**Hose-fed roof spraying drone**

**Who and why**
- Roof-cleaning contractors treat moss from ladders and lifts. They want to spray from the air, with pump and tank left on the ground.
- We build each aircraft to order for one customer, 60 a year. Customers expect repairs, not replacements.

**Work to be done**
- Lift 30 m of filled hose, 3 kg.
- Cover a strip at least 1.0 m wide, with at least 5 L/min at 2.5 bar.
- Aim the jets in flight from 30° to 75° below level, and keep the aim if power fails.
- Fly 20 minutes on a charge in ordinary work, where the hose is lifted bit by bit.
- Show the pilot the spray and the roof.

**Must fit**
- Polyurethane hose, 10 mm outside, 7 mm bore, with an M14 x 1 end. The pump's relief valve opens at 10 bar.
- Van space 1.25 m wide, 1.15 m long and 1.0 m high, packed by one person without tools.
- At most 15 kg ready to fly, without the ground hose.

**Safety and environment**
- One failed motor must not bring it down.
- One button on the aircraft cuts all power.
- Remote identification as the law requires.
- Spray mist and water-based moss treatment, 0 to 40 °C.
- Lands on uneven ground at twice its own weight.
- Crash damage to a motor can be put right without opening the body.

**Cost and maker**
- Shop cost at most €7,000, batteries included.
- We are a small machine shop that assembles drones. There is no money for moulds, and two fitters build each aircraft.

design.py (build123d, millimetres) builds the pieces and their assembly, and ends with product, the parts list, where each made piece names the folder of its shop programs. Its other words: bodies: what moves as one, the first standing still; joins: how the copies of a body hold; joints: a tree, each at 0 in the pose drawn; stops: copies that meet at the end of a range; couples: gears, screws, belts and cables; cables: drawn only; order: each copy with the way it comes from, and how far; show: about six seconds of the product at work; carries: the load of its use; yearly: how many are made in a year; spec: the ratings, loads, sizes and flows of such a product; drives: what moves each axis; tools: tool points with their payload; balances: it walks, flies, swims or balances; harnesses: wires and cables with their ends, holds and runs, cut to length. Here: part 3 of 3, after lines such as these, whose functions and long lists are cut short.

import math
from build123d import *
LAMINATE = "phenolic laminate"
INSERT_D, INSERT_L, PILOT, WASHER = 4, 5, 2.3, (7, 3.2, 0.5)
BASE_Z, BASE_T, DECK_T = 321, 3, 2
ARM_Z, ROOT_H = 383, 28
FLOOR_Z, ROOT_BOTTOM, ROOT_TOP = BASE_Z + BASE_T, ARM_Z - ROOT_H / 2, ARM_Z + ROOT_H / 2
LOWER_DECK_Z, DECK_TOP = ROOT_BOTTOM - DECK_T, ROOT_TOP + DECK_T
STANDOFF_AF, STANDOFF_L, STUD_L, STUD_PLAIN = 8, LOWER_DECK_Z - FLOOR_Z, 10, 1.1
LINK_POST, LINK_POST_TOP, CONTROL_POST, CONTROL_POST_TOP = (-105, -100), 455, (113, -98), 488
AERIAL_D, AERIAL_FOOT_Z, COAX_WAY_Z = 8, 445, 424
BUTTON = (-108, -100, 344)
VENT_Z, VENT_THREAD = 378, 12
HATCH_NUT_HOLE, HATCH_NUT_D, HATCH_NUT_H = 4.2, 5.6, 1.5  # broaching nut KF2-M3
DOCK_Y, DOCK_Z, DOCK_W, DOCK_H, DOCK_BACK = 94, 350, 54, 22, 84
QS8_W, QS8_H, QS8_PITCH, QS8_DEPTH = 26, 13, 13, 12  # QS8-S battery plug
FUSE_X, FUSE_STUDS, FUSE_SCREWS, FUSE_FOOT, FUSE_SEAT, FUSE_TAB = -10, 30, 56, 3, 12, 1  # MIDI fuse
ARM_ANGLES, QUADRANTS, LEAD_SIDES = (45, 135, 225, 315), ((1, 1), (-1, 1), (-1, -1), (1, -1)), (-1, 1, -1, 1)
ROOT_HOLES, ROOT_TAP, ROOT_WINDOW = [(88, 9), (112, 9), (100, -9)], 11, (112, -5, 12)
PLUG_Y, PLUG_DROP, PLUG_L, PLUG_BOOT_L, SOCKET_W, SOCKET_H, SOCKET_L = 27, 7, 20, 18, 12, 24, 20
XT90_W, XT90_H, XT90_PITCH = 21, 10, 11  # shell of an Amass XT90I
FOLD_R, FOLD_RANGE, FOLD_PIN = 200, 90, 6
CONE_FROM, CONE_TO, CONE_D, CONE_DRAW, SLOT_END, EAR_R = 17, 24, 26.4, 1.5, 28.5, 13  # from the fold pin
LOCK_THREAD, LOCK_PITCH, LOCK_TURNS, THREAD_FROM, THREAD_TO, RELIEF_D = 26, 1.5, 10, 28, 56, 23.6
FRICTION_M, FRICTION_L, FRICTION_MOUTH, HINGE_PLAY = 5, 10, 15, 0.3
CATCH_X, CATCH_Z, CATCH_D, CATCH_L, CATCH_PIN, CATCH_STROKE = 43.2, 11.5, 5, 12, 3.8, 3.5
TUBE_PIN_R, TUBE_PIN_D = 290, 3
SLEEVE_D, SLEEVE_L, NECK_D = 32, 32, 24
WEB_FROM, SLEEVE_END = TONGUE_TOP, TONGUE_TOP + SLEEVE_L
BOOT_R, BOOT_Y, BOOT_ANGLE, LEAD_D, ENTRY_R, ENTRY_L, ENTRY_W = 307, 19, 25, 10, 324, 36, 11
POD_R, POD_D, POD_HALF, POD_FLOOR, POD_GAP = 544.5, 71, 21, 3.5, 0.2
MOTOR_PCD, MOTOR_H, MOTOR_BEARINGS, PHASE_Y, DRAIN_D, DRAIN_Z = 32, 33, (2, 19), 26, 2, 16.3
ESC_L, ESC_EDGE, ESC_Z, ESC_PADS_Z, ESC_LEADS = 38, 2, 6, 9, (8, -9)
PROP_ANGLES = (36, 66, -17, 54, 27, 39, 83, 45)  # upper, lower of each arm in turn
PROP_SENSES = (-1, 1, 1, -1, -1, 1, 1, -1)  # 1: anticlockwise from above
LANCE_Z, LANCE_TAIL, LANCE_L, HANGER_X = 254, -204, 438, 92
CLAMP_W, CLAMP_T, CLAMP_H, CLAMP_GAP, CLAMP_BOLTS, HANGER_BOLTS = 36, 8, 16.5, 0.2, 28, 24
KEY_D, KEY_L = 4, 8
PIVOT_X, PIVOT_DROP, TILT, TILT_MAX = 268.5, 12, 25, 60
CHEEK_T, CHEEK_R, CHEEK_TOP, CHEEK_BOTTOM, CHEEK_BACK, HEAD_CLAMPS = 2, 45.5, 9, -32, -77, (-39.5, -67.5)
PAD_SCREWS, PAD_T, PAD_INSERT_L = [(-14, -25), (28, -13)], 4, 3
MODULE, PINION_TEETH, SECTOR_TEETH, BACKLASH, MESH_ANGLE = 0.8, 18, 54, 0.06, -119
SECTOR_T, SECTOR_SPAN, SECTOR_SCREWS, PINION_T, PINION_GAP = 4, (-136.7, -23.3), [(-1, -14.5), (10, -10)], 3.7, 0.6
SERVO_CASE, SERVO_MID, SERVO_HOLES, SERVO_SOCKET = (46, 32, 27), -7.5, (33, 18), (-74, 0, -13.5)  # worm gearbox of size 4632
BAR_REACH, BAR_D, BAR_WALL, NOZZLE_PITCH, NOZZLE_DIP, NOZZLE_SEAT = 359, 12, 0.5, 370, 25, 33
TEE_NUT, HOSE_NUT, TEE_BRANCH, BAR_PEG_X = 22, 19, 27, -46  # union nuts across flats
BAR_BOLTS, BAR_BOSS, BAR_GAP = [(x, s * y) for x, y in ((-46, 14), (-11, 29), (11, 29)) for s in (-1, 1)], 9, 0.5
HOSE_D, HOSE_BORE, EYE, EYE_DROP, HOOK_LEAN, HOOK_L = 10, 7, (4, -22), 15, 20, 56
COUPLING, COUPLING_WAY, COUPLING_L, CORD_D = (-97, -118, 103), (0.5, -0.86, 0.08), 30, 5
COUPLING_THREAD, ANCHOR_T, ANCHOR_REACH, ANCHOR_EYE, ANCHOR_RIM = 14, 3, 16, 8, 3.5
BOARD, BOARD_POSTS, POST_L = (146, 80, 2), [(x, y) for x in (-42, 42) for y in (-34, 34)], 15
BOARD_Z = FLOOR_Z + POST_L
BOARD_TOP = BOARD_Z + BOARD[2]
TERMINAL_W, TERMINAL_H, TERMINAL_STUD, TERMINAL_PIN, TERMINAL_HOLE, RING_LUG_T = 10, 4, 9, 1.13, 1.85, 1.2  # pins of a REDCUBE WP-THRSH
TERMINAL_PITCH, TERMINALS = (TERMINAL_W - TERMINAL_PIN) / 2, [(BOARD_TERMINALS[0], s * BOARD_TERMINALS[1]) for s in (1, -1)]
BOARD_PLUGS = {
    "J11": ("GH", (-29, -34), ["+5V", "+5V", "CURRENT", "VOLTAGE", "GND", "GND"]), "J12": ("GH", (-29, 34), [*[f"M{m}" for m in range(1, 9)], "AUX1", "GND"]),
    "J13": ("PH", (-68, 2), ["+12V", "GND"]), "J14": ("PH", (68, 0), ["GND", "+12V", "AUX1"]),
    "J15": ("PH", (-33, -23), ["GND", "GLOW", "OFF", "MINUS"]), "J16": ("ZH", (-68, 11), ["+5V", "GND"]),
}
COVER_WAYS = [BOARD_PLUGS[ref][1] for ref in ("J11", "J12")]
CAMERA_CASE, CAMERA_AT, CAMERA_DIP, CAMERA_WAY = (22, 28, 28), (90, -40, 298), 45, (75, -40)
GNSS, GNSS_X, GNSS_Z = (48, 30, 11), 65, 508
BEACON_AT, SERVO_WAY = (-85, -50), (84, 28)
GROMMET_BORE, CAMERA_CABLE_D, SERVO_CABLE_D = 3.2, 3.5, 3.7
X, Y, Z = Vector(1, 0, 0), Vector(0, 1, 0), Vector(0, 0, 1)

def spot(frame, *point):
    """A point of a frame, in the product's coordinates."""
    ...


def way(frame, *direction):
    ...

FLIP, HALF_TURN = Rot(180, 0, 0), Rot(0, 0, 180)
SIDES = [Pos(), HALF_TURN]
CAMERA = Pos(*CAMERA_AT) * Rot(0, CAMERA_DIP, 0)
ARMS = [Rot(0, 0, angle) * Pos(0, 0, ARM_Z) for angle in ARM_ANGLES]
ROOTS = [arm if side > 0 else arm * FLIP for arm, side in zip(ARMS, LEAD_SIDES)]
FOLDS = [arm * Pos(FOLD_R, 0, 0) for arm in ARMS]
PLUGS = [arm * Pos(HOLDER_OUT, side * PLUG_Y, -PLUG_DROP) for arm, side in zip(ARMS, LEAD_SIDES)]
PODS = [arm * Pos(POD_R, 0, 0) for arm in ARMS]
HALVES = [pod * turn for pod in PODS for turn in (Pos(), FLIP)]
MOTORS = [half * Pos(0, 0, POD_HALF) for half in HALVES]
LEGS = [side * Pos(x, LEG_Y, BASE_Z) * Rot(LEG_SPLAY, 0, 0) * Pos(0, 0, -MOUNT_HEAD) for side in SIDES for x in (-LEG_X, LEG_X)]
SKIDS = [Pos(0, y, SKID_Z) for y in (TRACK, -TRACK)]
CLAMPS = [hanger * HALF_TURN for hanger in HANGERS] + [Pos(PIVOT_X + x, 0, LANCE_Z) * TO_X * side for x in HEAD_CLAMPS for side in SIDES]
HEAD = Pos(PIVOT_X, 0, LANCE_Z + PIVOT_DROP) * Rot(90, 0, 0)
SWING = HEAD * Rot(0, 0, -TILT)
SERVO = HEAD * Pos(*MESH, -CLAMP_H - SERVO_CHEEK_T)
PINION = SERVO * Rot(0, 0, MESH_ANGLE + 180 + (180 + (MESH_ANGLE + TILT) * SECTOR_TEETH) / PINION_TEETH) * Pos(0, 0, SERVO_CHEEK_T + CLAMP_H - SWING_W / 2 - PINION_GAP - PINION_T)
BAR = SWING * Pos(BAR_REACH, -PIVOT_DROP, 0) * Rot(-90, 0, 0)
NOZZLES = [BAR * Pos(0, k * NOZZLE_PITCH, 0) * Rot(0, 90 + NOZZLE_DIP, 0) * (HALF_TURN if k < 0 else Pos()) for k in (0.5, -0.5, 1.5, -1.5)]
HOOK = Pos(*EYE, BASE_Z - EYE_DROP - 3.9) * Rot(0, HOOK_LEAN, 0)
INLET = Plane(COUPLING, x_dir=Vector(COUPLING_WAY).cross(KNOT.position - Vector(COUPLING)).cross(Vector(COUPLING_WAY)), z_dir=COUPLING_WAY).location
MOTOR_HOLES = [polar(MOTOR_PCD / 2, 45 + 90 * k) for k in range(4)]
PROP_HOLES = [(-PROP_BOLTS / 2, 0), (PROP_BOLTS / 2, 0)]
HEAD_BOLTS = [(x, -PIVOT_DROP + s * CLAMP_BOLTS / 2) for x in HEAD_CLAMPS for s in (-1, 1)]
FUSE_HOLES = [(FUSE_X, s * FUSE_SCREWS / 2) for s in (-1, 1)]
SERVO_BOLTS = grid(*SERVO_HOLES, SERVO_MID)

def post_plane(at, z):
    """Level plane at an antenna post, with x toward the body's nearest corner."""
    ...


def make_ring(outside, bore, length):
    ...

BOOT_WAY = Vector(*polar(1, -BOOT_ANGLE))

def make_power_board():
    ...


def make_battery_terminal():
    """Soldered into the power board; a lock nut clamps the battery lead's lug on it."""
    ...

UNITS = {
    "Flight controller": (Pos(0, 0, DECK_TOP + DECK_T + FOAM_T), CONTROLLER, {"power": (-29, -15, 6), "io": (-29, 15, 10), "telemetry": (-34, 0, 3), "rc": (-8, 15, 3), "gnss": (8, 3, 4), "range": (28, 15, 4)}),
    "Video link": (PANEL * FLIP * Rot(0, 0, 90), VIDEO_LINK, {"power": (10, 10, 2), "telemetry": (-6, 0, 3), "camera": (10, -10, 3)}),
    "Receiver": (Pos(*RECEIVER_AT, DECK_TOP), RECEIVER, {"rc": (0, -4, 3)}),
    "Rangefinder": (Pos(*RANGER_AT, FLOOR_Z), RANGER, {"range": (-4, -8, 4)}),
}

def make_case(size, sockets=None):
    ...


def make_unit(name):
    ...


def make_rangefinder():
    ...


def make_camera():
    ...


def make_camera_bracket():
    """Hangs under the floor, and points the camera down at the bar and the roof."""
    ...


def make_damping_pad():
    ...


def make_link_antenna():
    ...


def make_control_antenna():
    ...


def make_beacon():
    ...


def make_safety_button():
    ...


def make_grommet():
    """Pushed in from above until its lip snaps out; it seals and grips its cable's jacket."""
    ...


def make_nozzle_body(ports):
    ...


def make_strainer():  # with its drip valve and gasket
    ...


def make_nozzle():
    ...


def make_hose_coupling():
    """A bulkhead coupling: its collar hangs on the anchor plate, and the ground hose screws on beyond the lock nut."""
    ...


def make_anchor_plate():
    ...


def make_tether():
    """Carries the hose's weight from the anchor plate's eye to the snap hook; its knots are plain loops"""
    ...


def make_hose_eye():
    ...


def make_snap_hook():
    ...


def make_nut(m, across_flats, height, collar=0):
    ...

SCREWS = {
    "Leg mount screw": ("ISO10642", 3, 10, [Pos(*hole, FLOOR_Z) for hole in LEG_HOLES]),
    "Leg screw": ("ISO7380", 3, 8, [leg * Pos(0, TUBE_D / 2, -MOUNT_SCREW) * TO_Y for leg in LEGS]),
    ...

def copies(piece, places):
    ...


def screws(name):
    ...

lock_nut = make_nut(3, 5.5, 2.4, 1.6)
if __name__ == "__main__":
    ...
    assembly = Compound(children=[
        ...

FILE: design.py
        *copies(make_nozzle_body((-1, 1)), NOZZLES[:2]),  # Nozzle tee
        *copies(make_nozzle_body((-1,)), NOZZLES[2:]),  # Nozzle elbow
        *copies(make_strainer(), [place * Pos(0, 0, NOZZLE_SEAT) for place in NOZZLES]),  # Strainer
        *copies(make_nozzle(), [place * Pos(0, 0, NOZZLE_SEAT) for place in NOZZLES]),  # Nozzle
        Pos(*EYE, BASE_Z) * make_hose_eye(),  # Hose eye-1
        Pos(*EYE, FLOOR_Z) * make_ring(12, 6.4, 1.6),  # Eye washer-1
        Pos(*EYE, FLOOR_Z + 1.6) * make_nut(6, 10, 5.2, 1.8),  # Eye nut-1
        HOOK * make_snap_hook(),  # Snap hook-1
        INLET * make_hose_coupling(),  # Hose coupling-1
        INLET * make_anchor_plate(),  # Anchor plate-1
        INLET * Pos(0, 0, ANCHOR_T) * make_nut(COUPLING_THREAD, 17, 4),  # Coupling nut-1
        Pos() * make_tether(),  # Tether-1
        *copies(make_nut(3, 6, POST_L), [Pos(*hole, FLOOR_Z) for hole in BOARD_POSTS]),  # Board post
        Pos(0, 0, BOARD_Z) * make_power_board(),  # Power board-1
        *copies(make_battery_terminal(), [Pos(*at, BOARD_TOP) for at in TERMINALS]),  # Battery terminal
        *copies(make_nut(5, 8, 4.7, 1.5), [Pos(*at, BOARD_TOP + TERMINAL_H + RING_LUG_T) for at in TERMINALS]),  # Terminal nut
        Pos(0, 0, DECK_TOP + DECK_T) * make_damping_pad(),  # Damping pad-1

        UNITS["Flight controller"][0] * make_unit("Flight controller"),  # Flight controller-1
        UNITS["Video link"][0] * make_unit("Video link"),  # Video link-1
        UNITS["Receiver"][0] * make_unit("Receiver"),  # Receiver-1
        CAMERA * make_camera(),  # Camera-1
        Pos() * make_camera_bracket(),  # Camera bracket-1
        UNITS["Rangefinder"][0] * make_rangefinder(),  # Rangefinder-1
        Pos(GNSS_X, 0, GNSS_Z) * make_case(GNSS),  # Satellite receiver-1
        *copies(make_link_antenna(), [side * Pos(*LINK_POST, LINK_POST_TOP) for side in SIDES]),  # Link antenna
        *copies(make_control_antenna(), [side * Pos(*CONTROL_POST, CONTROL_POST_TOP) for side in SIDES]),  # Control antenna
        Pos(*BEACON_AT, FLOOR_Z) * make_beacon(),  # Beacon-1
        Pos(*BUTTON) * Rot(90, 0, 0) * make_safety_button(),  # Safety button-1
        *copies(make_grommet(), [Pos(*at, BASE_Z) for at in (SERVO_WAY, CAMERA_WAY)]),  # Grommet
        *copies(make_ring(*WASHER), [HEAD * Pos(*hole, CLAMP_H + CHEEK_T) for hole in HEAD_BOLTS]),  # Cheek washer
        *copies(lock_nut, [BAR * Pos(*hole, BAR_BOSS + WASHER[2]) for hole in BAR_BOLTS]),  # Bar nut
        *copies(make_ring(*WASHER), [BAR * turn * Pos(*hole, BAR_BOSS) for turn in (FLIP, Pos()) for hole in BAR_BOLTS]),  # Bar washer
        *copies(lock_nut, [Pos(*hole, BOARD_TOP + FUSE_FOOT) for hole in FUSE_HOLES]),  # Fuse nut
        *screws("Leg mount screw"),  # Leg mount screw
        *screws("Leg screw"),  # Leg screw
        *screws("Tee screw"),  # Tee screw
        *screws("Standoff screw"),  # Standoff screw
        *screws("Lower deck screw"),  # Lower deck screw
        *screws("Upper deck screw"),  # Upper deck screw
        *screws("Shell screw"),  # Shell screw
        *screws("Lid screw"),  # Lid screw
        *screws("Hood screw"),  # Hood screw
        *screws("Dock screw"),  # Dock screw
        *screws("Panel screw"),  # Panel screw
        *screws("Latch screw"),  # Latch screw
        *screws("Bracket screw"),  # Bracket screw
        *screws("Camera screw"),  # Camera screw
        *screws("Hatch screw"),  # Hatch screw
        *screws("Fuse screw"),  # Fuse screw
        *screws("Post screw"),  # Post screw
        *screws("Board screw"),  # Board screw
        *screws("Holder screw"),  # Holder screw
        *screws("Motor screw"),  # Motor screw
        *screws("Pod screw"),  # Pod screw
        *screws("Propeller screw"),  # Propeller screw
        *screws("Hanger screw"),  # Hanger screw
        *screws("Keel screw"),  # Keel screw
        *screws("Cheek screw"),  # Cheek screw
        *screws("Axle screw"),  # Axle screw
        *screws("Pad screw"),  # Pad screw
        *screws("Sector screw"),  # Sector screw
        *screws("Pinion screw"),  # Pinion screw
        *screws("Servo screw"),  # Servo screw
        *screws("Bar screw"),  # Bar screw
    ])


def named(piece, *numbers):
    return [f"{piece}-{n}" for n in numbers]


def every(piece, count):
    return named(piece, *range(1, count + 1))


def batch(piece, k, each):
    """The k-th set of so many copies."""
    return named(piece, *range(each * (k - 1) + 1, each * k + 1))


def put(names, direction=None, travel=30, **more):
    step = {"put": [names] if isinstance(names, str) else names, **more}
    return step if direction is None else {**step, "from": list(direction), "travel": travel}


def made(name, material, finish, **more):
    return {name: {"folder": name.lower().replace(" ", "_"), "material": material, "finish": finish, **more}}


def bought(name, what, material, finish, grams, **more):
    return {name: {"bought": what, "material": material, "finish": finish, "grams": grams, **more}}


def thread(d, start, along, length, male=False, pitch=None):
    return {"male": male, "d": d, "pitch": pitch or {3: 0.5, 4: 0.7, 5: 0.8, 6: 1}[d], "from": list(start), "to": list(Vector(*start) + along * length)}


ALU, ALU_HARD, STAINLESS, HARDENED = "aluminium 6061-T6", "aluminium 7075-T6", "stainless steel 303", "stainless steel 420"
CARBON, NYLON, ANODISED, BRIGHT = "#252628 plastic", "#1d2022 plastic", "#151517 anodised", "aluminium"
MOTOR = "brushless outrunner motor 6110, 150 rpm/V, 12S, 1300 W peak"
SERVO_NAME = "sealed self-locking worm-gear servo 12 V, size 4632, steel gears, 15 rpm, 3.2 N m stall, magnetic encoder, M8 socket"
CATCH_NAME = "smooth stainless spring plunger 5 x 12 with a hardened pin of 4 mm travel"
SEALANT_NAME = "neutral-curing MS polymer sealant, black, ISO 11600 class 25"
FUSE_NAME = "MIDI fuse 125 A 58 V in its bolt-down holder"
EYE_NAME = "eye bolt M6 x 12 with snap hook"  # two articles, clipped together; the hook's gate is left out
ROTOR_NAMES = [f"{arm} {level} rotor" for arm in ("front left", "rear left", "rear right", "front right") for level in ("upper", "lower")]
PROPELLERS = [f"Propeller {'CCW' if s > 0 else 'CW'}-{PROP_SENSES[:k + 1].count(s)}" for k, s in enumerate(PROP_SENSES)]
NOZZLE_THREAD = [thread(12, (0, 0, NOZZLE_SEAT), Z, 8, True, 1)]

pieces = {}
for entry in [
    *[made(name, LAMINATE, CARBON) for name in ("Base plate", "Lower deck", "Upper deck", "Hatch cover", "Keel plate", "Slotted cheek", "Leg", "Cross tube", "Lance tube", "Nose tube")],
    made("Arm tube", LAMINATE, "#33322f plastic"),
    *[made(name, "PA12", NYLON) for name in ("Lower shell", "Upper shell", "Lid", "Battery hood", "Battery guide", "Left socket holder", "Right socket holder", "Plug latch", "Lead boot", "Gear tee", "Camera bracket", "Head collar", "Bar clamp")],
    *[made(name, ALU, ANODISED) for name in ("Pod half", "Leg mount", "Lance hanger", "Tube clamp", "Tilt knuckle", "Servo cheek", "Rear panel", "Skid")],
    made("Root block", ALU, ANODISED, threads=[thread(4, (*hole, s * ROOT_H / 2), -s * Z, ROOT_TAP) for hole in ROOT_HOLES for s in (-1, 1)]),
    made("Standoff", ALU_HARD, BRIGHT, threads=[thread(4, (0, 0, STANDOFF_L + STUD_PLAIN), Z, STUD_L - STUD_PLAIN, True), thread(4, (0, 0, 0), Z, 10)]),
    made("Hinge tongue", ALU_HARD, ANODISED, threads=[thread(FRICTION_M, (FRICTION_MOUTH, 0, 0), -X, FRICTION_MOUTH - 2)]),
    made("Hinge fork", ALU_HARD, BRIGHT, threads=[thread(LOCK_THREAD, (THREAD_FROM, 0, 0), X, THREAD_TO - THREAD_FROM, True, LOCK_PITCH)]),
    made("Lock sleeve", ALU_HARD, ANODISED, threads=[thread(LOCK_THREAD, (SLEEVE_END, 0, 0), -X, SLEEVE_END - CONE_TO - CONE_DRAW, False, LOCK_PITCH)]),
    *[made(name, "acetal (POM)", "black plastic") for name in ("Hinge washer", "Guide pad", "Axle spacer")],
    made("Tilt axle", STAINLESS, "stainless steel"),
    *[made(name, HARDENED, "stainless steel") for name in ("Tilt pinion", "Tilt sector")],
    *[made(name, "stainless steel 316", "stainless steel") for name in ("Inner bar", "Outer bar", "Anchor plate")],
    made("Tail bush", "PA6", "black plastic"),
    made("Propeller plate", ALU, ANODISED),
    made("Lamp lens", "resin", "clear"),
    *[made(name, "foam", "black rubber") for name in ("Lid gasket", "Deck gasket", "Dock gasket")],  # closed-cell EPDM sponge
    made("Damping pad", "foam", "dark grey plastic"),
    made("Lamp board", "FR4", "white plastic"),
    made("Power board", "FR4", "green plastic"),
    bought("Motor base", MOTOR, "aluminium", BRIGHT, 42, threads=[thread(4, (*hole, 0), Z, 6) for hole in MOTOR_HOLES]),
    bought("Motor stator", MOTOR, "copper", "copper", 112),
    bought("Motor bearing", MOTOR, "steel", "steel", 4),
    bought("Motor shaft", MOTOR, "stainless steel", "stainless steel", 11),
    bought("Magnet ring", MOTOR, "steel", "black paint", 58),
    bought("Motor bell", MOTOR, "aluminium", BRIGHT, 34, threads=[thread(3, (*hole, MOTOR_H), -Z, 7) for hole in PROP_HOLES]),
    *[bought(f"Propeller {sense}", f"carbon propeller 22 x 7 inch {sense}", "carbon fibre", "#3a3c40 plastic", 48) for sense in ("CCW", "CW")],
    bought("Speed controller", "potted field-oriented speed controller 12S, 60 A, 120 A peak, with leads and a 12 V lamp output", "aluminium", "dark grey paint", 36),
    bought("Battery", "hard-case lithium polymer battery 6S 22.2 V 15 Ah 15C with protection circuit, thermistor and two-pole QS8-S anti-spark socket", "plastic", "#38414d plastic", 2000),
    bought("Battery strap", "hook-and-loop strap 20 x 500", "fabric", "black fabric", 9, flexible=True),
    bought("Battery plug", "two-pole QS8-S plug in its panel flange, 110 A, 300 A for seconds", "PA6", "black plastic", 26),
    bought("Dock washer", "wide washer 3.2 x 12 x 1", "stainless steel", "stainless steel", 0.8),
    bought("Vent", "pressure-equalising membrane vent M12 x 1.5", "stainless steel", "stainless steel", 12, threads=[thread(VENT_THREAD, (0, 0, 0), -Z, 8, True, 1.5)]),
    bought("Vent nut", "gland lock nut M12 x 1.5", "brass", "chrome", 2, threads=[thread(VENT_THREAD, (0, 0, 0), Z, 3, False, 1.5)]),
    bought("Hatch nut", "broaching nut KF2-M3 for laminates, with knurled shank", "stainless steel", "stainless steel", 0.3, threads=[thread(3, (0, 0, -HATCH_NUT_H), Z, 2 * HATCH_NUT_H)]),
    *[bought(name, SEALANT_NAME, "rubber", "black rubber", grams) for name, grams in (("Floor bead", 2), ("Deck bead", 3), ("Panel bead", 2.5))],
    bought("Battery terminal", "solder-in stud terminal M5, 10 x 10, nine pins, 85 A", "brass", "zinc steel", 5, threads=[thread(5, (0, 0, TERMINAL_H), Z, TERMINAL_STUD, True)]),
    bought("Fuse holder", FUSE_NAME, "PA6", "black plastic", 22),
    bought("Main fuse", FUSE_NAME, "copper", "copper", 4),
    bought("Arm socket", "Amass XT90I-F socket, 2 power contacts of 45 A, 90 A peak, and 2 signal contacts", "PA6", "yellow plastic", 9),
    bought("Arm plug", "Amass XT90I-M plug, 2 power contacts of 45 A, 90 A peak, and 2 signal contacts", "PA6", "#f2c21b plastic", 10),
    bought("Plug boot", "glue-lined heat-shrink sleeve 24/8", "rubber", "black rubber", 1.2),
    bought("Flight controller", "flight controller 5 V 2.5 W with two inertial units and barometer", "aluminium", "dark grey paint", 60),
    bought("Video link", "video and telemetry radio 12 V 5 W", "aluminium", "dark grey paint", 70),
    bought("Receiver", "2.4 GHz control receiver 5 V 0.4 W", "ABS", "black plastic", 8),
    bought("Camera", "sealed wide-angle pilot camera 12 V 1.2 W, with lead", "aluminium", ANODISED, 24, threads=[thread(3, (0, s * CAMERA_CASE[1] / 2, 0), -s * Y, 5) for s in (-1, 1)]),
    bought("Rangefinder", "sealed laser rangefinder 12 m, 5 V 0.6 W", "ABS", "black plastic", 12),
    bought("Satellite receiver", "sealed GNSS receiver with compass 5 V 0.5 W, with lead", "ASA", NYLON, 28),
    bought("Link antenna", "5.8 GHz antenna with coax lead", "ASA", NYLON, 16),
    bought("Control antenna", "2.4 GHz dipole antenna with coax lead", "ASA", NYLON, 4),
    bought("Beacon", "remote identification beacon 5 V 0.4 W with aerial", "ASA", "#4a4a4c plastic", 14),
    bought("Safety button", "sealed latching push button 12 mm with blue lamp and leads", "PA6", "#2c5fb0 plastic", 8),
    bought("Servo", SERVO_NAME, "aluminium", ANODISED, 175, threads=[thread(3, (*bolt, 0), -Z, 6) for bolt in SERVO_BOLTS]),
    bought("Servo output", SERVO_NAME, "steel", "stainless steel", 6, threads=[thread(3, (0, 0, PINION_T - 0.2), -Z, 7.8)]),
    bought("Tilt bush", "dry-running polymer plain bush ISO 3547 10 x 12 x 5", "PA6-GF30", "dark grey plastic", 0.3),
    bought("Sleeve circlip", "circlip DIN 471 24 x 1.2", "stainless spring steel 301", "stainless steel", 2, flexible=True),
    bought("Hinge pin", "hardened stainless dowel pin ISO 8734 C1 6 x 26", HARDENED, "stainless steel", 5.7),
    bought("Stop pin", "hardened stainless dowel pin ISO 8734 C1 3 x 20", HARDENED, "stainless steel", 1.1),
    bought("Friction screw", "brass-tipped set screw M5 x 10 with nylon patch", "stainless steel", "stainless steel", 1.1, threads=[thread(FRICTION_M, (0, 0, FRICTION_L), -Z, FRICTION_L - 2, True)]),
    bought("Catch body", CATCH_NAME, "stainless steel", "stainless steel", 0.9),
    bought("Catch pin", CATCH_NAME, HARDENED, "stainless steel", 0.7),
    bought("Tether", "braided polyester cord 5 mm", "rope", "beige rope", 5, flexible=True),
    bought("Grommet", f"push-in cable grommet for an 8 mm hole, bore {GROMMET_BORE}", "rubber EPDM", "black rubber", 0.5),
    bought("Board post", "nylon hexagon spacer M3 x 15", "PA6", "white plastic", 0.4, threads=[thread(3, (0, 0, 0), Z, POST_L)]),
    bought("Centre tee", "compression tee 12-10-12 with grip rings, 16 bar", "PP", "black plastic", 14),
    bought("Nozzle tee", "compression nozzle tee 12 mm with grip rings, 16 bar", "PP", "black plastic", 16, threads=NOZZLE_THREAD),
    bought("Nozzle elbow", "compression nozzle elbow 12 mm with grip ring, 16 bar", "PP", "black plastic", 12, threads=NOZZLE_THREAD),
    bought("Strainer", "nozzle strainer with drip valve and FKM gasket", "PP", "blue plastic", 1.5),
    bought("Nozzle", "flat fan cap nozzle 110-04", "acetal (POM)", "#e0301e plastic", 3, threads=[thread(12, (0, 0, 0), Z, 9.5, False, 1)]),
    bought("Hose coupling", "bulkhead hose coupling 10 x 7 to M14 x 1, 16 bar", "PP", "black plastic", 9, threads=[thread(COUPLING_THREAD, (0, 0, 0), Z, COUPLING_L / 2, True, 1)]),
    bought("Coupling nut", "bulkhead lock nut M14 x 1", "PP", "black plastic", 0.5, threads=[thread(COUPLING_THREAD, (0, 0, 0), Z, 4, False, 1)]),
    bought("Hose eye", EYE_NAME, "stainless steel", "stainless steel", 17, threads=[thread(6, (0, 0, 0), Z, 12, True)]),
    bought("Snap hook", EYE_NAME, "stainless steel", "stainless steel", 20),
    bought("Front skid cap", "ball end cap for 16 mm tube, red", "rubber EPDM", "#c8321e plastic", 9),
    bought("Rear skid cap", "ball end cap for 16 mm tube, black", "rubber EPDM", "black rubber", 9),
    *[{name: {"bought": what, "finish": "stainless steel"}} for name, what in {
        "Root pin": f"ISO2338 4x{ROOT_H}", "Tube pin": f"ISO2338 {TUBE_PIN_D}x{NECK_D}", "Clamp dowel": f"ISO2338 {KEY_D}x{KEY_L}", "Eye washer": "ISO7089 M6",
        "Eye nut": "ISO7040 M6", "Terminal nut": "ISO7040 M5", "Bar nut": "ISO10511 M3", "Fuse nut": "ISO10511 M3", "Bar washer": "ISO7089 M3", "Cheek washer": "ISO7089 M3", "Pinion washer": "ISO7089 M3",
        **{name: f"{kind} {'' if kind == 'TAPPING' else 'M'}{m}x{length}" for name, (kind, m, length, _) in SCREWS.items()}}.items()],
    {"Insert": {"bought": f"INSERT M3x{INSERT_L}"}, "Pad insert": {"bought": f"INSERT M3x{PAD_INSERT_L}"}},
]:
    pieces.update(entry)

bodies = {
    "frame": ["Base plate-1"],
    "lance": ["Tilt knuckle-1", "Tilt sector-1", "Stop pin-1", "Nose tube-1", "Centre tee-1", *every("Bar screw", 6), *every("Bar nut", 6), *every("Bar washer", 12), *every("Strainer", 4), *every("Nozzle", 4),
              *[copy for piece in ("Tilt bush", "Sector screw", "Bar clamp", "Inner bar", "Outer bar", "Nozzle tee", "Nozzle elbow") for copy in every(piece, 2)]],
    "pinion": ["Tilt pinion-1", "Servo output-1", "Pinion washer-1", "Pinion screw-1"],
}
# The lance goes below the skids past 35 degrees, so the controller allows that in flight only, and raises it for every landing. Without power, the worm holds it where it is.
joints = [
    {"name": "lance tilt", "type": "hinge", "on": "frame", "moves": "lance", "at": spot(HEAD, 0, 0, 0), "axis": [0, 1, 0], "range": [-TILT, TILT_MAX - TILT]},
    {"name": "servo", "type": "hinge", "on": "frame", "moves": "pinion", "at": spot(PINION, 0, 0, 0), "axis": [0, 1, 0]},
]
# Tilt: 3.2 N m at stall and 1.5 rated, times 3 at 90 % efficiency. Rotors: 0.064 N m an amp, 11 A rated and 27 A peak, 7200 rpm unloaded.
drives = [{"joint": "lance tilt", "by": ["Servo-1", "Servo output-1"], "rated": 4, "peak": 8, "speed": 30, "brake": True}]
stops = []
joins = [
    *[[f"Gear tee-{n}", f"Skid-{1 + (n - 1) // 2 % 2}", "glue"] for n in range(1, 9)],
    *[[f"{end} skid cap-{n}", f"Skid-{n}", "press"] for end in ("Front", "Rear") for n in (1, 2)],
    # The inserts are knurled and melted in
    *[[insert, "Upper shell-1", "press"] for insert in every("Insert", 12)], *[[insert, "Guide pad-1", "press"] for insert in every("Pad insert", 2)],
    # Sealant; it is also wiped on arm roots and socket holders, and lies under the floor's screw heads
    ["Floor bead-1", "Base plate-1", "glue"], ["Lower shell-1", "Floor bead-1", "glue"], ["Deck bead-1", "Lower shell-1", "glue"], ["Deck bead-1", "Upper deck-1", "glue"], ["Rear panel-1", "Panel bead-1", "glue"],
    *[[copy, "Upper shell-1", "glue"] for copy in ["Panel bead-1", *every("Link antenna", 2), *every("Control antenna", 2)]],
    ["Satellite receiver-1", "Lid-1", "glue"], ["Beacon-1", "Base plate-1", "glue"], ["Rangefinder-1", "Base plate-1", "glue"], ["Safety button-1", "Lower shell-1", "glue"],
    # Double-sided tape, which peels off
    ["Receiver-1", "Upper deck-1", "glue"], ["Damping pad-1", "Hatch cover-1", "glue"], ["Flight controller-1", "Damping pad-1", "glue"],
    ["Video link-1", "Rear panel-1", "glue"],  # thermal adhesive; the panel stands 15 K over the air in flight
    # Epoxy
    ["Tail bush-1", "Lance tube-1", "glue"], ["Head collar-1", "Lance tube-1", "glue"], ["Nose tube-1", "Tilt knuckle-1", "glue"], ["Bar clamp-2", "Nose tube-1", "glue"],
    *[[guide, "Base plate-1", "glue"] for guide in every("Battery guide", 4)],
    *[[copy, "Tilt knuckle-1", "press"] for copy in ["Stop pin-1", *every("Tilt bush", 2)]], ["Tilt bush-3", "Servo cheek-1", "press"],
    *[[f"Clamp dowel-{n}", f"Tube clamp-{n}", "press"] for n in range(1, 7)], *[[nut, "Upper deck-1", "press"] for nut in every("Hatch nut", 4)],
    *[[terminal, "Power board-1", "solder"] for terminal in every("Battery terminal", 2)],
    ["Snap hook-1", "Hose eye-1", "linked"], ["Tether-1", "Snap hook-1", "tie"], ["Tether-1", "Anchor plate-1", "tie"],
    # A union nut closes each grip ring on the bar, so that a nozzle stays as it is aimed
    *[[tube, fitting, "crimp"] for n in (1, 2) for tube, fitting in ((f"Inner bar-{n}", "Centre tee-1"), (f"Inner bar-{n}", f"Nozzle tee-{n}"), (f"Outer bar-{n}", f"Nozzle tee-{n}"), (f"Outer bar-{n}", f"Nozzle elbow-{n}"))],
    # Each clamp is two halves that two screws draw together; one half is named for the pair
    *[[clamp, "Lance tube-1", "clamp"] for clamp in every("Lance hanger", 2) + named("Tube clamp", 3, 5)],
    *[[f"Battery strap-{n}", f"Battery-{n}", "tie"] for n in (1, 2)],  # closed by hook and loop
]
# For folding, each propeller is set 60 degrees off its arm, so that its blades pass the body and those of the next arm.
stowed = {name: (ARM_ANGLES[m // 2] + 60 - PROP_ANGLES[m] + 90) % 180 - 90 for m, name in enumerate(ROTOR_NAMES)}
root_steps, arm_steps, propeller_steps = [], [], []
for k, (arm, root, fold) in enumerate(zip(ARMS, ROOTS, FOLDS), 1):
    outward, across, lead_side, pair = way(arm, 1, 0, 0), way(arm, 0, -1, 0), way(root, 0, 1, 0), (2 * k - 1, 2 * k)
    bodies[f"arm {k}"] = [f"{piece}-{k}" for piece in ("Hinge fork", "Hinge pin", "Catch body", "Tube pin", "Sleeve circlip", "Arm tube", "Lead boot", "Lamp lens", "Lamp board")] + [
        copy for piece, each in (("Hinge washer", 2), ("Pod half", 2), ("Speed controller", 2), ("Motor base", 2), ("Motor stator", 2), ("Motor bearing", 4), ("Motor screw", 8), ("Pod screw", 4)) for copy in batch(piece, k, each)]
    bodies[f"sleeve {k}"], bodies[f"catch {k}"] = [f"Lock sleeve-{k}"], [f"Catch pin-{k}"]
    joints += [
        {"name": f"fold {k}", "type": "hinge", "on": "frame", "moves": f"arm {k}", "at": spot(fold, 0, 0, 0), "axis": across, "range": [0, FOLD_RANGE],
         "holds_by": [f"Friction screw-{k}", f"Hinge pin-{k}"],  # 1.3 N m keep the arm upright until its sleeve is screwed down
         "after": {f"catch {k}": CATCH_STROKE, f"lock {k}": 360 * LOCK_TURNS, **{ROTOR_NAMES[m - 1]: stowed[ROTOR_NAMES[m - 1]] for m in pair}}},
        {"name": f"lock {k}", "type": "screw", "on": f"arm {k}", "moves": f"sleeve {k}", "at": spot(fold, CONE_TO, 0, 0), "axis": outward, "pitch": LOCK_PITCH, "range": [0, 360 * LOCK_TURNS],
         "after": {f"catch {k}": CATCH_STROKE}},  # 3 N m by hand wedge the tongue with 700 N; hovering asks 500
        {"name": f"catch {k}", "type": "slide", "on": f"arm {k}", "moves": f"catch {k}", "at": spot(fold, CATCH_X, 0, CATCH_Z), "axis": [0, 0, -1], "range": [0, CATCH_STROKE]},
    ]
    stops += [{"joint": f"fold {k}", "at": angle, "between": [f"Hinge fork-{k}", f"Hinge tongue-{k}"]} for angle in (0, FOLD_RANGE)]
    joins += [[f"{a}-{k}", f"{b}-{k}", how] for a, b, how in (
        ("Hinge tongue", "Root block", "glue"), ("Root pin", "Root block", "press"), ("Hinge pin", "Hinge fork", "glue"), ("Arm tube", "Hinge fork", "glue"), ("Tube pin", "Hinge fork", "glue"), ("Lead boot", "Arm tube", "glue"),
        ("Catch body", "Hinge fork", "glue"), ("Lamp board", "Lamp lens", "glue"), ("Arm plug", "Plug latch", "snap"), ("Plug boot", "Arm plug", "glue"))]
    holder = f"{'Right' if k % 2 else 'Left'} socket holder-{(k + 1) // 2}"
    joins.append([f"Arm socket-{k}", holder, "glue"])
    root_steps += [
        {"group": f"root {k}", "steps": [put(f"Root block-{k}"), put(f"Hinge tongue-{k}", outward, 45), put(f"Root pin-{k}", Z, 35), put(f"Friction screw-{k}", outward), put(holder, lead_side),
                                         put(batch("Holder screw", k, 2), lead_side), put(f"Arm socket-{k}", outward, 100), put(f"Plug latch-{k}", -Z), put(f"Latch screw-{k}", -Z)]},
        put(f"@root {k}", Z), put(f"Lower deck screw-{k}", -Z)]
    for m, up in zip(pair, (Z, -Z)):
        name, turning = ROTOR_NAMES[m - 1], [f"{piece}-{m}" for piece in ("Motor bell", "Magnet ring", "Motor shaft")]
        bodies[name] = [*turning, PROPELLERS[m - 1], f"Propeller plate-{m}", *batch("Propeller screw", m, 2)]
        joints.append({"name": name, "type": "hinge", "on": f"arm {k}", "moves": name, "at": spot(MOTORS[m - 1], 0, 0, 13), "axis": [0, 0, 1]})
        drives.append({"joint": name, "by": [f"Motor stator-{m}", f"Magnet ring-{m}"], "rated": 0.7, "peak": 1.7, "speed": 7200 * 6, "brake": False})
        joins.append([f"Speed controller-{m}", f"Pod half-{m}", "glue"])  # a thermal adhesive pad, peeled off to reach the motor's screws
        joins.append([f"Pod half-{m}", f"Arm tube-{k}", "clamp"])
        arm_steps.append({"group": f"drive {m}", "steps": [put(f"Pod half-{m}"), put([f"Motor base-{m}", f"Motor stator-{m}", *batch("Motor bearing", m, 2), *turning], up),
                                                           put(batch("Motor screw", m, 4), -up), put(f"Speed controller-{m}", -up)]})
        propeller_steps += [put(PROPELLERS[m - 1], up), put(f"Propeller plate-{m}", up), put(batch("Propeller screw", m, 2), up)]
    arm_steps += [
        {"group": f"lamp {k}", "steps": [put(f"Lamp lens-{k}"), put(f"Lamp board-{k}", way(arm, -1, 0, 0))]},
        {"group": f"arm {k}", "steps": [put(f"Hinge fork-{k}"), put([f"Catch body-{k}", f"Catch pin-{k}"], Z), put(f"Lock sleeve-{k}", outward, 100, aside={f"Catch pin-{k}": [0, 0, -CATCH_STROKE]}),
                                        put(f"Sleeve circlip-{k}", outward, 70), put(f"Arm tube-{k}", outward, 40), put(f"Tube pin-{k}", across), put(f"Lead boot-{k}", lead_side),
                                        put(f"@drive {pair[1]}", -Z), put(f"@lamp {k}", Z), put(f"@drive {pair[0]}", Z), put(batch("Pod screw", pair[0], 2), Z), put(batch("Pod screw", pair[1], 2), -Z)]},
        put(f"@arm {k}", outward, 60), put(batch("Hinge washer", k, 2), -Z), put(f"Hinge pin-{k}", across, 35),
        {"group": f"plug {k}", "steps": [put(f"Arm plug-{k}"), put(f"Plug boot-{k}", outward)]}, put(f"@plug {k}", path=[way(root, 14, 0, 0), [0, 0, 40]])]

gear_steps = []
for n, skid in enumerate(SKIDS, 1):
    legs, up_leg, out_leg, first = (2 * n - 1, 2 * n), way(LEGS[2 * n - 1], 0, 0, 1), way(LEGS[2 * n - 1], 0, 1, 0), X * (2 * n - 3)
    gear_steps.append({"group": f"side frame {n}", "steps": [
        put(f"Skid-{n}"), put(f"Gear tee-{legs[0]}", first, 240), put(f"Gear tee-{legs[1]}", -first, 240), put(f"Gear tee-{legs[0] + 4}", first, 120), put(f"Gear tee-{legs[1] + 4}", -first, 120),
        put(f"Front skid cap-{n}", X), put(f"Rear skid cap-{n}", -X), put(named("Leg", *legs), up_leg, 40), put(named("Leg mount", *legs), up_leg, 50), put(named("Leg screw", *legs) + named("Tee screw", *legs), out_leg)]})
gear_steps += [put("@side frame 1"), put(every("Cross tube", 2), -Y, 40), put("@side frame 2", -Y, 40), put(batch("Tee screw", 2, 4), Z)]


def clamp_steps(n):
    back = way(CLAMPS[n - 1], 0, 1, 0)
    return [{"group": f"clamp {n}", "steps": [put(f"Tube clamp-{n}"), put(f"Clamp dowel-{n}", back)]}, put(f"@clamp {n}", back)]


along_nose, above_bar, along_jet = way(BAR, 1, 0, 0), Vector(*way(BAR, 0, 0, 1)), way(NOZZLES[0], 0, 0, 1)
lance_steps = [
    {"group": "bar", "steps": [put("Centre tee-1"), *[put(f"{piece}-{n}", side) for n, side in ((1, Y), (2, -Y)) for piece in ("Inner bar", "Nozzle tee", "Outer bar", "Nozzle elbow")],
                               put(every("Strainer", 4), along_jet), put(every("Nozzle", 4), along_jet)]},
    put("Tilt knuckle-1"), put("Tilt bush-1", -Y), put("Tilt bush-2", Y), put("Stop pin-1", -Y), put("Tilt sector-1", Y), put(every("Sector screw", 2), Y),
    put("Tilt axle-1", Y, 45), put("Axle spacer-1", -Y), put("Axle spacer-2", Y), put("Nose tube-1", along_nose),
    {"group": "tilt drive", "steps": [put("Servo cheek-1"), put("Tilt bush-3", -Y), put(["Servo-1", "Servo output-1"], Y), put("Tilt pinion-1", -Y), put("Pinion washer-1", -Y), put("Pinion screw-1", -Y),
                                      put(every("Servo screw", 4), -Y)]},
    {"group": "near cheek", "steps": [put("Guide pad-1"), put(every("Pad insert", 2), -Y), put("Slotted cheek-1", -Y), put(every("Pad screw", 2), -Y)]},
    {"group": "level tube", "steps": [put("Lance tube-1"), *[step for n in range(3, 7) for step in clamp_steps(n)], put("Head collar-1", -X, 420), put("Tail bush-1", -X)]},
    put("@tilt drive", Y), put("@level tube", -Y, 45), put("@near cheek", -Y), put(every("Cheek washer", 4), -Y), put(["Axle screw-1", *every("Cheek screw", 4)], -Y, 50), put("Axle screw-2", Y),
    put("Bar clamp-2", -above_bar), put("@bar", above_bar), put("Bar clamp-1", above_bar), put(batch("Bar washer", 1, 6), -above_bar), put(every("Bar screw", 6), -above_bar),
    put(batch("Bar washer", 2, 6), above_bar), put(every("Bar nut", 6), above_bar),
]
order = [
    *gear_steps, put("Base plate-1", Z), put(every("Leg mount screw", 16), Z), put(every("Lance hanger", 2), -Z), put(every("Hanger screw", 4), Z),
    put(["Hose eye-1", "Snap hook-1"], -Z), put("Eye washer-1", Z), put("Eye nut-1", Z), put([*every("Grommet", 2), *every("Battery guide", 4), "Rangefinder-1"], Z), put("Beacon-1", Z, 80),
    {"group": "camera", "steps": [put("Camera bracket-1"), put("Camera-1", way(CAMERA, 1, 0, 0)), put("Camera screw-1", Y), put("Camera screw-2", -Y)]}, put("@camera", X), put(every("Bracket screw", 2), Z),
    {"group": "power unit", "steps": [put("Power board-1"), put(every("Battery terminal", 2), Z), put(["Fuse holder-1", "Main fuse-1"], Z), put(every("Fuse screw", 2), -Z), put(every("Fuse nut", 2), Z)]},
    put(every("Board post", 4), Z), put(every("Post screw", 4), -Z), put("@power unit", Z), put(every("Board screw", 4), Z),
    put("Floor bead-1", in_place="poured"), put("Lower shell-1", Z, 40), put("Safety button-1", -Y),
    *[step for n, side in ((1, Y), (2, -Y)) for step in (put(f"Dock gasket-{n}", side), put(f"Battery plug-{n}", side), put(batch("Dock washer", n, 2), side), put(batch("Dock screw", n, 2), side))],
    put(every("Terminal nut", 2), Z), put("Deck bead-1", in_place="poured"),
    {"group": "arm cross", "steps": [put("Lower deck-1"), *root_steps, put(every("Standoff", 8), -Z)]},
    put("@arm cross", Z, 90), put(every("Standoff screw", 8), -Z), put("Vent-1", -X), put("Vent nut-1", X),
    {"group": "deck", "steps": [put("Upper deck-1"), put(every("Hatch nut", 4), -Z), put("Receiver-1", Z)]}, put("@deck", Z), put(every("Upper deck screw", 8), Z),
    put("Hatch cover-1", Z), put(every("Hatch screw", 4), Z), put("Damping pad-1", Z), put("Flight controller-1", Z),
    {"group": "panel", "steps": [put("Rear panel-1"), put("Video link-1", X)]},
    {"group": "canopy", "steps": [put("Upper shell-1"), put(every("Insert", 6), Z), put(batch("Insert", 3, 3), Y), put(batch("Insert", 4, 3), -Y), put("Panel bead-1", in_place="poured"),
                                  put("@panel", -X), put(every("Panel screw", 2), -X), put(every("Link antenna", 2) + every("Control antenna", 2), Z, 60)]},
    put("Deck gasket-1", Z, 40), put("@canopy", Z, 50), put(every("Shell screw", 4), Z, 100), put("Lid gasket-1", Z),
    {"group": "top", "steps": [put("Lid-1"), put("Satellite receiver-1", Z)]}, put("@top", Z, 50), put(every("Lid screw", 6), Z),
    *arm_steps,
    {"group": "lance", "steps": lance_steps}, put("@lance", -Z), *clamp_steps(1), *clamp_steps(2), put("Keel plate-1", -Z), put(every("Keel screw", 4), -Z),
    {"group": "inlet", "steps": [put("Hose coupling-1"), put("Anchor plate-1", COUPLING_WAY), put("Coupling nut-1", COUPLING_WAY)]}, put("@inlet", -X, 60), put("Tether-1", in_place="tied"), *propeller_steps,
    *[step for n, side in ((1, Y), (2, -Y)) for step in (put(f"Battery-{n}", side, 100), put(f"Battery strap-{n}", in_place="threaded"), put(f"Battery hood-{n}", side, 115), put(batch("Hood screw", n, 3), side))],
]

# Rails and loads
#   44.4 V from two 6S packs in series, with the 125 A main fuse between them: 48 A hovering, 88 A rated, 216 A for seconds
#   The blue button (J15) works the main switch Q1 to Q3, which cuts all that follows; its lamp shows that the aircraft is live
#   Four arms of 22 A rated and 54 A for seconds, each behind its own 30 A time-lag fuse (F3 to F6, J3 to J6): two speed controllers, each on the three leads of its motor; the lower one feeds the lamp
#   12 V 3 A, converter U1 behind F1: tilt servo (J14), video link (J13) and through it the camera
#   5 V 3 A, converter U2 behind F2: flight controller (J11) and through it receiver, satellite receiver and rangefinder; beacon (J16)
#   Signals: M1 to M8 (J7 to J10) and AUX1 (servo, whose encoder is inside it) come from J12
# Each battery lead lies beside its return, low in the body: 2 uT at the compass in hover, which the controller takes off by the measured current.
DOWNWARD, UPWARD = [0, 0, -1], [0, 0, 1]
VOLTS, MOTOR_AMPS = 44.4, 11


def on_board(ref, **more):
    return {"board": "Power board-1", "ref": ref, **more}


def nets_of(ref):
    return BOARD_PLUGS[ref][2]


def socket(unit, name, **more):
    frame, size, sockets = UNITS[unit]
    x, y, pins = sockets[name]
    return {"on": f"{unit}-1", "by": f"JST GH {pins}", "at": spot(frame, x, y, size[2]), "out": way(frame, 0, 0, 1), "row": way(frame, 1, 0, 0), "keyed": "by its label and the lead's length", **more}


def lead(copy, at, out, **more):
    return {"on": copy, "by": "lead", "at": list(at), "out": list(out), "pitch": 1.2, **more}


def link(name, after, first, run, second, nets, amps, size="AWG26", cover="twisted", holds=None, pins=range(1, 11), jacket=0):
    """A lead whose wires go from the first end's pins, in their order, to these pins of the second; with a jacket, it is one round cable of that diameter."""
    colours = {"GND": "black", "+5V": "red", "+12V": "red"}
    cores = [[net, str(n), str(pin), colours.get(net, "white"), amps if net in colours else 0.02] for n, (net, pin) in enumerate(zip(nets, pins), 1)]
    harness = {"name": name, "after": after, "ends": {"a": first, "b": second}, "holds": holds or {}}
    if jacket:
        return {**harness, "runs": [["a", *run, "b"]], "cables": [{"kind": size, "d": jacket, "from": "a", "to": "b", "cores": cores}]}
    return {**harness, "runs": [{"via": ["a", *run, "b"], "cover": cover}], "wires": [[net, f"a.{a}", f"b.{b}", f"{size} {colour} silicone", load] for net, a, b, colour, load in cores]}


def dab(x, y, along, d, on="Upper deck-1", z=DECK_TOP):
    """A dab of silicone that holds a lead of this diameter on a plate."""
    return {"by": "glue", "on": on, "at": [x, y, z + d / 2 + 0.3], "along": along}


def grommet(n, at, along):
    return {"by": f"Grommet-{n}", "at": [*at, BASE_Z + BASE_T / 2], "along": along}


def battery_lead(name, net, colour, n, length, terminal=False):
    """Soldered to its plug on the bench; the lug passes the dock, and is bolted to a terminal of the board or to the main fuse."""
    s = 3 - 2 * n
    plug = {"on": f"Battery plug-{n}", "by": "solder", "at": [QS8_PITCH / 2 * (1 if terminal else -1), s * DOCK_BACK, DOCK_Z], "out": [0, -s, 0]}
    on_fuse = {"on": "Main fuse-1", "at": [FUSE_X, s * FUSE_STUDS / 2, BOARD_TOP + FUSE_SEAT + FUSE_TAB]}
    stud = {"on": f"Battery terminal-{n}", "at": [*TERMINALS[n - 1], BOARD_TOP + TERMINAL_H]} if terminal else on_fuse
    return {"name": name, "after": f"Battery plug-{n}", "ends": {"a": plug, "b": {**stud, "by": "ring M5", "out": [0, s, 0], "row": UPWARD, "after": f"Dock screw-{2 * n}"}},
            "runs": [["a", length, "b"]], "wires": [[net, "a.1", "b.1", f"AWG6 {colour} silicone", 8 * MOTOR_AMPS]]}


def coax(name, antenna, post, run, unit, at, toward, holds=None):
    frame, size, _ = UNITS[unit]
    ends = {"a": lead(antenna, (*post, AERIAL_FOOT_Z), DOWNWARD), "b": {"on": f"{unit}-1", "by": "U.FL", "at": spot(frame, *at, size[2]), "out": way(frame, 0, 0, 1), "exit": list(toward), "keyed": "either port serves"}}
    return {"name": name, "after": "Shell screw-1", "ends": ends, "holds": holds or {}, "runs": [["a", run[0], spot(post_plane(post, COAX_WAY_Z + 7).location, 22, 0, 0), *run[1:], "b"]], "cables": [{"kind": "coax", "d": 1.13, "from": "a", "to": "b", "amps": 0.1}]}


harnesses = [
    battery_lead("Battery plus", "PACK", "red", 1, 42.5, terminal=True),
    battery_lead("Battery minus", "MINUS", "black", 2, 42.5, terminal=True),
    battery_lead("Left pack to fuse", "LEFT_MINUS", "black", 1, 60),
    battery_lead("Right pack to fuse", "RIGHT_PLUS", "red", 2, 60),
    link("Controller power", "Flight controller-1", on_board("J11", after="Board screw-1"), [120, [*COVER_WAYS[0], 400], [-29, -27, 438]], socket("Flight controller", "power"), nets_of("J11"), 0.4, cover="sleeve"),
    link("Controller outputs", "Flight controller-1", on_board("J12", after="Board screw-1"), [135, [*COVER_WAYS[1], 400], [-29, 29, 444]], socket("Flight controller", "io"), nets_of("J12"), 0.1, "AWG28", "sleeve"),
    link("Video power", "Shell screw-1", on_board("J13", after="Board screw-1"), [100, [-68, 8, 400]], socket("Video link", "power"), nets_of("J13"), 0.5),
    link("Telemetry", "Shell screw-1", socket("Flight controller", "telemetry"), [75, [-52, 0, 443]], socket("Video link", "telemetry"), ["TX>RX", "RX>TX", "GND"], 0.02),
    link("Receiver", "Flight controller-1", socket("Flight controller", "rc"), [85, [-12, 40, 444]], socket("Receiver", "rc"), ["+5V", "SBUS", "GND"], 0.1),
    link("Rangefinder", "Flight controller-1", socket("Flight controller", "range"), [148, [46, 15, 435], [67, 16, 398], [74, 22, 364]], socket("Rangefinder", "range", after="Board screw-1"), ["+5V", "SCL", "SDA", "GND"], 0.12),

    link("Camera", "Shell screw-1", lead("Camera-1", spot(CAMERA, -CAMERA_CASE[0] / 2, 0, 0), way(CAMERA, -1, 0, 0)),
         [19, "grommet", 62, [58, -44, 337], "front", 80, "rear", 150, [-68, -30, 329], [-78, -18, 342], [-68, -14, 398]], socket("Video link", "camera", fitted_in_place=True), ["+12V", "VIDEO", "GND"], 0.1,
         "3x0.14 PUR cable", jacket=CAMERA_CABLE_D,
         holds={"grommet": grommet(2, CAMERA_WAY, UPWARD), **{name: {**dab(x, -48, [-1, 0, 0], 2.4, "Base plate-1", FLOOR_Z), "after": "Bracket screw-1"} for name, x in (("front", 28), ("rear", -50))}}),
    link("Satellite receiver", "Lid gasket-1", socket("Flight controller", "gnss"), [165, [10, 22, 455], [38, 40, 464], [62, 14, 472]], lead("Satellite receiver-1", (GNSS_X, 0, GNSS_Z), DOWNWARD), ["+5V", "CAN_H", "CAN_L", "GND"], 0.1),
    link("Safety button", "Safety button-1", lead("Safety button-1", (BUTTON[0], BUTTON[1] + 16, BUTTON[2]), Y), [135, [-98, -46, 348], [-74, -19, 358], [-45, -21, 362]], on_board("J15"), nets_of("J15"), 0.02),
    link("Beacon", "Safety button-1", lead("Beacon-1", (BEACON_AT[0], BEACON_AT[1] + 22, FLOOR_Z + 5), Y), [70, [-86, 0, 342], [-76, 11, 356]], on_board("J16"), nets_of("J16"), 0.08),
    # M8 after IEC 61076-2-104: 1 supply, 3 ground, 4 signal
    link("Tilt servo", "Safety button-1", on_board("J14", fitted_in_place=True), [80, [78, 12, 368], "grommet", 135, [92, 30, 262]],
         {"on": "Servo-1", "by": "M8 3", "at": spot(SERVO, *SERVO_SOCKET), "out": [-1, 0, 0], "after": "Keel screw-1"}, nets_of("J14"), 1.2,
         "3x0.25 PUR cable", jacket=SERVO_CABLE_D, holds={"grommet": grommet(1, SERVO_WAY, DOWNWARD)}, pins=(3, 1, 4)),
    coax("Link antenna rear", "Link antenna-1", LINK_POST, [100, [-86, -55, 440]], "Video link", (-8, -20), -Y),
    coax("Link antenna front", "Link antenna-2", [-v for v in LINK_POST], [135, [45, 80, 412], "dab", 140, [-58, 72, 420], [-88, 48, 442]], "Video link", (-8, 20), Y, {"dab": dab(0, 80, [-1, 0, 0], 1.2)}),
    coax("Control antenna front", "Control antenna-1", CONTROL_POST, [125, [86, -40, 410], "dab", 140, [72, 44, 408], [15, 67, 410]], "Receiver", (12, 4), X, {"dab": dab(86, 0, [0, 1, 0], 1.2)}),
    coax("Control antenna rear", "Control antenna-2", [-v for v in CONTROL_POST], [105, [-58, 70, 413]], "Receiver", (-12, 4), -X),
]
POLE = 0.4 * XT90_PITCH
CONTACTS = {"1": (0, POLE), "2": (0, -POLE), "3": (-3, 0), "4": (3, 0)}
for k, (arm, root, pod, plug, side) in enumerate(zip(ARMS, ROOTS, PODS, PLUGS, LEAD_SIDES), 1):
    outward, inward = way(arm, 1, 0, 0), way(arm, -1, 0, 0)
    # The feed is soldered to its socket on the bench; its two plugs pass the holder.
    harnesses.append({
        "name": f"Arm {k} feed", "after": f"Arm socket-{k}",
        "ends": {"socket": {"on": f"Arm socket-{k}", "by": "solder", "at": spot(plug, -SOCKET_L, 0, 3), "out": inward, "pins": {pin: spot(plug, -SOCKET_L, y, 3 + z) for pin, (y, z) in CONTACTS.items()}},
                 "power": on_board(f"J{k + 2}", after="Standoff screw-1", keyed="by the lead's length"), "signals": on_board(f"J{k + 6}", after="Standoff screw-1", keyed="by the lead's length")},
        "holds": {"fork": {"at": spot(arm, 100, side * PLUG_Y, 0), "along": inward}},
        "runs": [["socket", 41, "fork", 46, "power"], ["fork", 55, "signals"]],
        "wires": [[f"ARM{k}", "socket.1", "power.2", "AWG12 red silicone", 2 * MOTOR_AMPS], ["GND", "socket.2", "power.1", "AWG12 black silicone", 2 * MOTOR_AMPS],
                  *[[f"M{2 * k + pin - 2}", f"socket.{pin + 2}", f"signals.{pin}", f"AWG26 {colour} silicone", 0.03] for pin, colour in ((1, "white"), (2, "yellow"))]]})
    # The controllers' own leads are drawn through the tube, and the plug is soldered on outside. Unplugged, they feed back through the boot, so that the pod opens.
    ends = {"plug": {"on": f"Arm plug-{k}", "by": "solder", "at": spot(plug, PLUG_L, 0, 0), "out": outward, "pins": {pin: spot(plug, PLUG_L, y, z) for pin, (y, z) in CONTACTS.items()}}}
    wires = []
    for pin, (level, m) in enumerate((("upper", 2 * k - 1), ("lower", 2 * k)), 3):
        half = HALVES[m - 1]
        ends[level] = lead(f"Speed controller-{m}", spot(half, *ESC_LEADS, ESC_PADS_Z), inward, row=way(half, 0, 1, 0), pitch=3.8)
        wires += [[f"ARM{k}", "plug.1", f"{level}.1", "AWG14 red silicone", MOTOR_AMPS], ["GND", "plug.2", f"{level}.2", "AWG14 black silicone", MOTOR_AMPS], [f"M{m}", f"plug.{pin}", f"{level}.3", "AWG26 white silicone", 0.03]]
        harnesses.append({
            "name": f"Motor {m} phases", "after": f"Speed controller-{m}",
            "ends": {"motor": lead(f"Motor base-{m}", spot(half, 0, PHASE_Y, POD_HALF), way(half, 0, 0, -1), row=outward, pitch=3.4),
                     "controller": {"on": f"Speed controller-{m}", "by": "solder", "at": spot(half, 0, ESC_EDGE, ESC_PADS_Z), "out": way(half, 0, 1, 0), "row": outward, "pitch": 3.4}},
            "runs": [["motor", 30, "controller"]],
            "wires": [[f"{phase}{m}", f"motor.{n}", f"controller.{n}", "AWG16 black silicone", MOTOR_AMPS] for n, phase in enumerate("UVW", 1)]})
    lower = HALVES[2 * k - 1]
    harnesses.append(link(f"Lamp {k}", f"@lamp {k}", lead(f"Speed controller-{2 * k}", spot(lower, 15, ESC_EDGE - 2, ESC_PADS_Z), way(lower, 0, 1, 0), row=outward), [60, spot(lower, 14, 17, 4), spot(lower, 6, 11, -1), spot(lower, 13, 2, 0)],
                          {"board": f"Lamp board-{k}", "ref": "J1", "out": inward}, ["GND", "+12V"], 0.03))
    harnesses.append({
        "name": f"Arm {k}", "after": f"@drive {2 * k - 1}", "ends": ends,
        "holds": {"heel": {"by": f"Plug boot-{k}", "at": spot(plug, PLUG_L + PLUG_BOOT_L - 2, 0, 0), "along": outward, "after": f"Plug boot-{k}"},
                  "boot": {"by": f"Lead boot-{k}", "at": spot(root, BOOT_R, BOOT_Y, 0), "along": way(root, *BOOT_WAY)}, "fork": {"at": spot(pod, -22, 0, 0), "along": outward}},
        # Between heel and boot the lead bows out with the slack that folding takes up
        "runs": [["plug", 15, "heel"], {"via": ["heel", 134, spot(arm, 248, side * 44, -18), "boot", 224, spot(root, 350, 0, 0), "fork"], "cover": "braid"}, ["fork", 35, "upper"], ["fork", 35, "lower"]],
        "wires": wires})

# The blue hose runs in one length from the coupling through both lance tubes to the bar. The bar sprays at 2.5 bar; with blocked nozzles it sees the 10 bar at which the pump's relief valve opens.
HOSE_LOOP = [[-150, -65, 74], [-215, -25, 62], [-280, -6, 95], [-304, 0, 160], [-280, 0, 225], [-222, 0, LANCE_Z - 1], [-150, 0, LANCE_Z], [0, 0, LANCE_Z], [220, 0, LANCE_Z]]
harnesses.append({
    "name": "Lance hose", "after": "Axle screw-2",  # it is drawn out of the nose tube for the tee's nut, and slides back with the bar
    "ends": {"inlet": {"on": "Hose coupling-1", "by": "fitting", "at": spot(INLET, 0, 0, -COUPLING_L / 2), "out": way(INLET, 0, 0, -1), "after": "@inlet"},
             "bar": {"on": "Centre tee-1", "by": "fitting", "at": spot(BAR, -TEE_BRANCH, 0, 0), "out": way(BAR, -1, 0, 0)}},
    "runs": [["inlet", 1262, *HOSE_LOOP, spot(SWING, 50, -PIVOT_DROP, 0), "bar"]], "cables": [{"kind": "blue braid-reinforced PU hose 10x7, 20 bar", "d": HOSE_D, "from": "inlet", "to": "bar"}]})

GROUND_HOSE = [spot(INLET, 0, 0, COUPLING_L / 2), [-90, -180, 96], [-112, -245, 62], [-150, -305, 27], [-172, -385, 10], [-125, -445, 72], [-34, -450, 152], [58, -442, 164], [143, -452, 112], [160, -505, 42], [117, -588, 6], [75, -660, 6]]
ground_hose = [["frame", GROUND_HOSE[0], way(INLET, 0, 0, 1)]] + [["frame", at, list((Vector(after) - Vector(before)).normalized())] for before, at, after in zip(GROUND_HOSE, GROUND_HOSE[1:], GROUND_HOSE[2:])]


def spin(turns):
    return {name: 360 * turns * sense for name, sense in zip(ROTOR_NAMES, PROP_SENSES)}


def each_arm(joint, value):
    return {f"{joint} {k}": value for k in range(1, 5)}


product = {
    "name": "Hose-fed roof spraying drone",
    "yearly": 60,
    "pieces": pieces,
    "bodies": bodies,
    "joins": joins,
    "joints": joints,
    "stops": stops,
    "couples": [{"follows": "servo", "drive": "lance tilt", "ratio": -SECTOR_TEETH / PINION_TEETH, "between": ["Tilt pinion-1", "Tilt sector-1"]}],
    "drives": drives,
    "tools": [{"on": "Centre tee-1", "at": spot(BAR, 0, 0, 0), "payload_kg": 0.4},  # liquid in the bar, and the jets' push taken as a weight
              {"on": "Hose eye-1", "at": [*EYE, BASE_Z - EYE_DROP], "payload_kg": 3}],  # 30 m of filled hose
    "balances": True,  # it flies
    "carries": [{"on": ["Hose eye-1"], "newtons": 30}],
    "harnesses": harnesses,
    "cables": [{"d": HOSE_D, "finish": "#e4e2d6 plastic", "through": ground_hose}],
    "order": order,
    "show": [
        {"move": {**spin(2), "lance tilt": -TILT}, "seconds": 1.5, "steady": True},
        {"move": {**spin(4), "lance tilt": 8}, "seconds": 1.5, "steady": True},
        {"move": {**{name: turns + stowed[name] for name, turns in spin(5).items()}, "lance tilt": 0, **each_arm("catch", CATCH_STROKE)}, "seconds": 0.8},
        {"move": each_arm("lock", 360 * LOCK_TURNS), "seconds": 0.6},
        {"move": each_arm("fold", FOLD_RANGE), "seconds": 1.2},
        {"move": each_arm("lock", 0), "seconds": 0.6},
        {"move": each_arm("catch", 0), "seconds": 0.3},
    ],
    "spec": {
        "grams": 13200,
        "volts": VOLTS, "watts": 1700, "run_hours": 0.33,  # hovering takes 1450 W bare and 2000 W with all the hose lifted
        "loads": [{"on": f"Pod half-{m}", "newtons": 141, "way": [0, 0, 1], "at": spot(pod, 0, 0, POD_HALF)} for m, pod in zip((1, 3, 5, 7), PODS)],  # the load the arms are sized for, above full thrust
        "flows": [{"of": "water", "bar": 10, "in": spot(BAR, -8, 0, 0), "out": spot(nozzle, 0, 0, NOZZLE_SEAT + 11), "bore": 4} for nozzle in NOZZLES],
    },
}
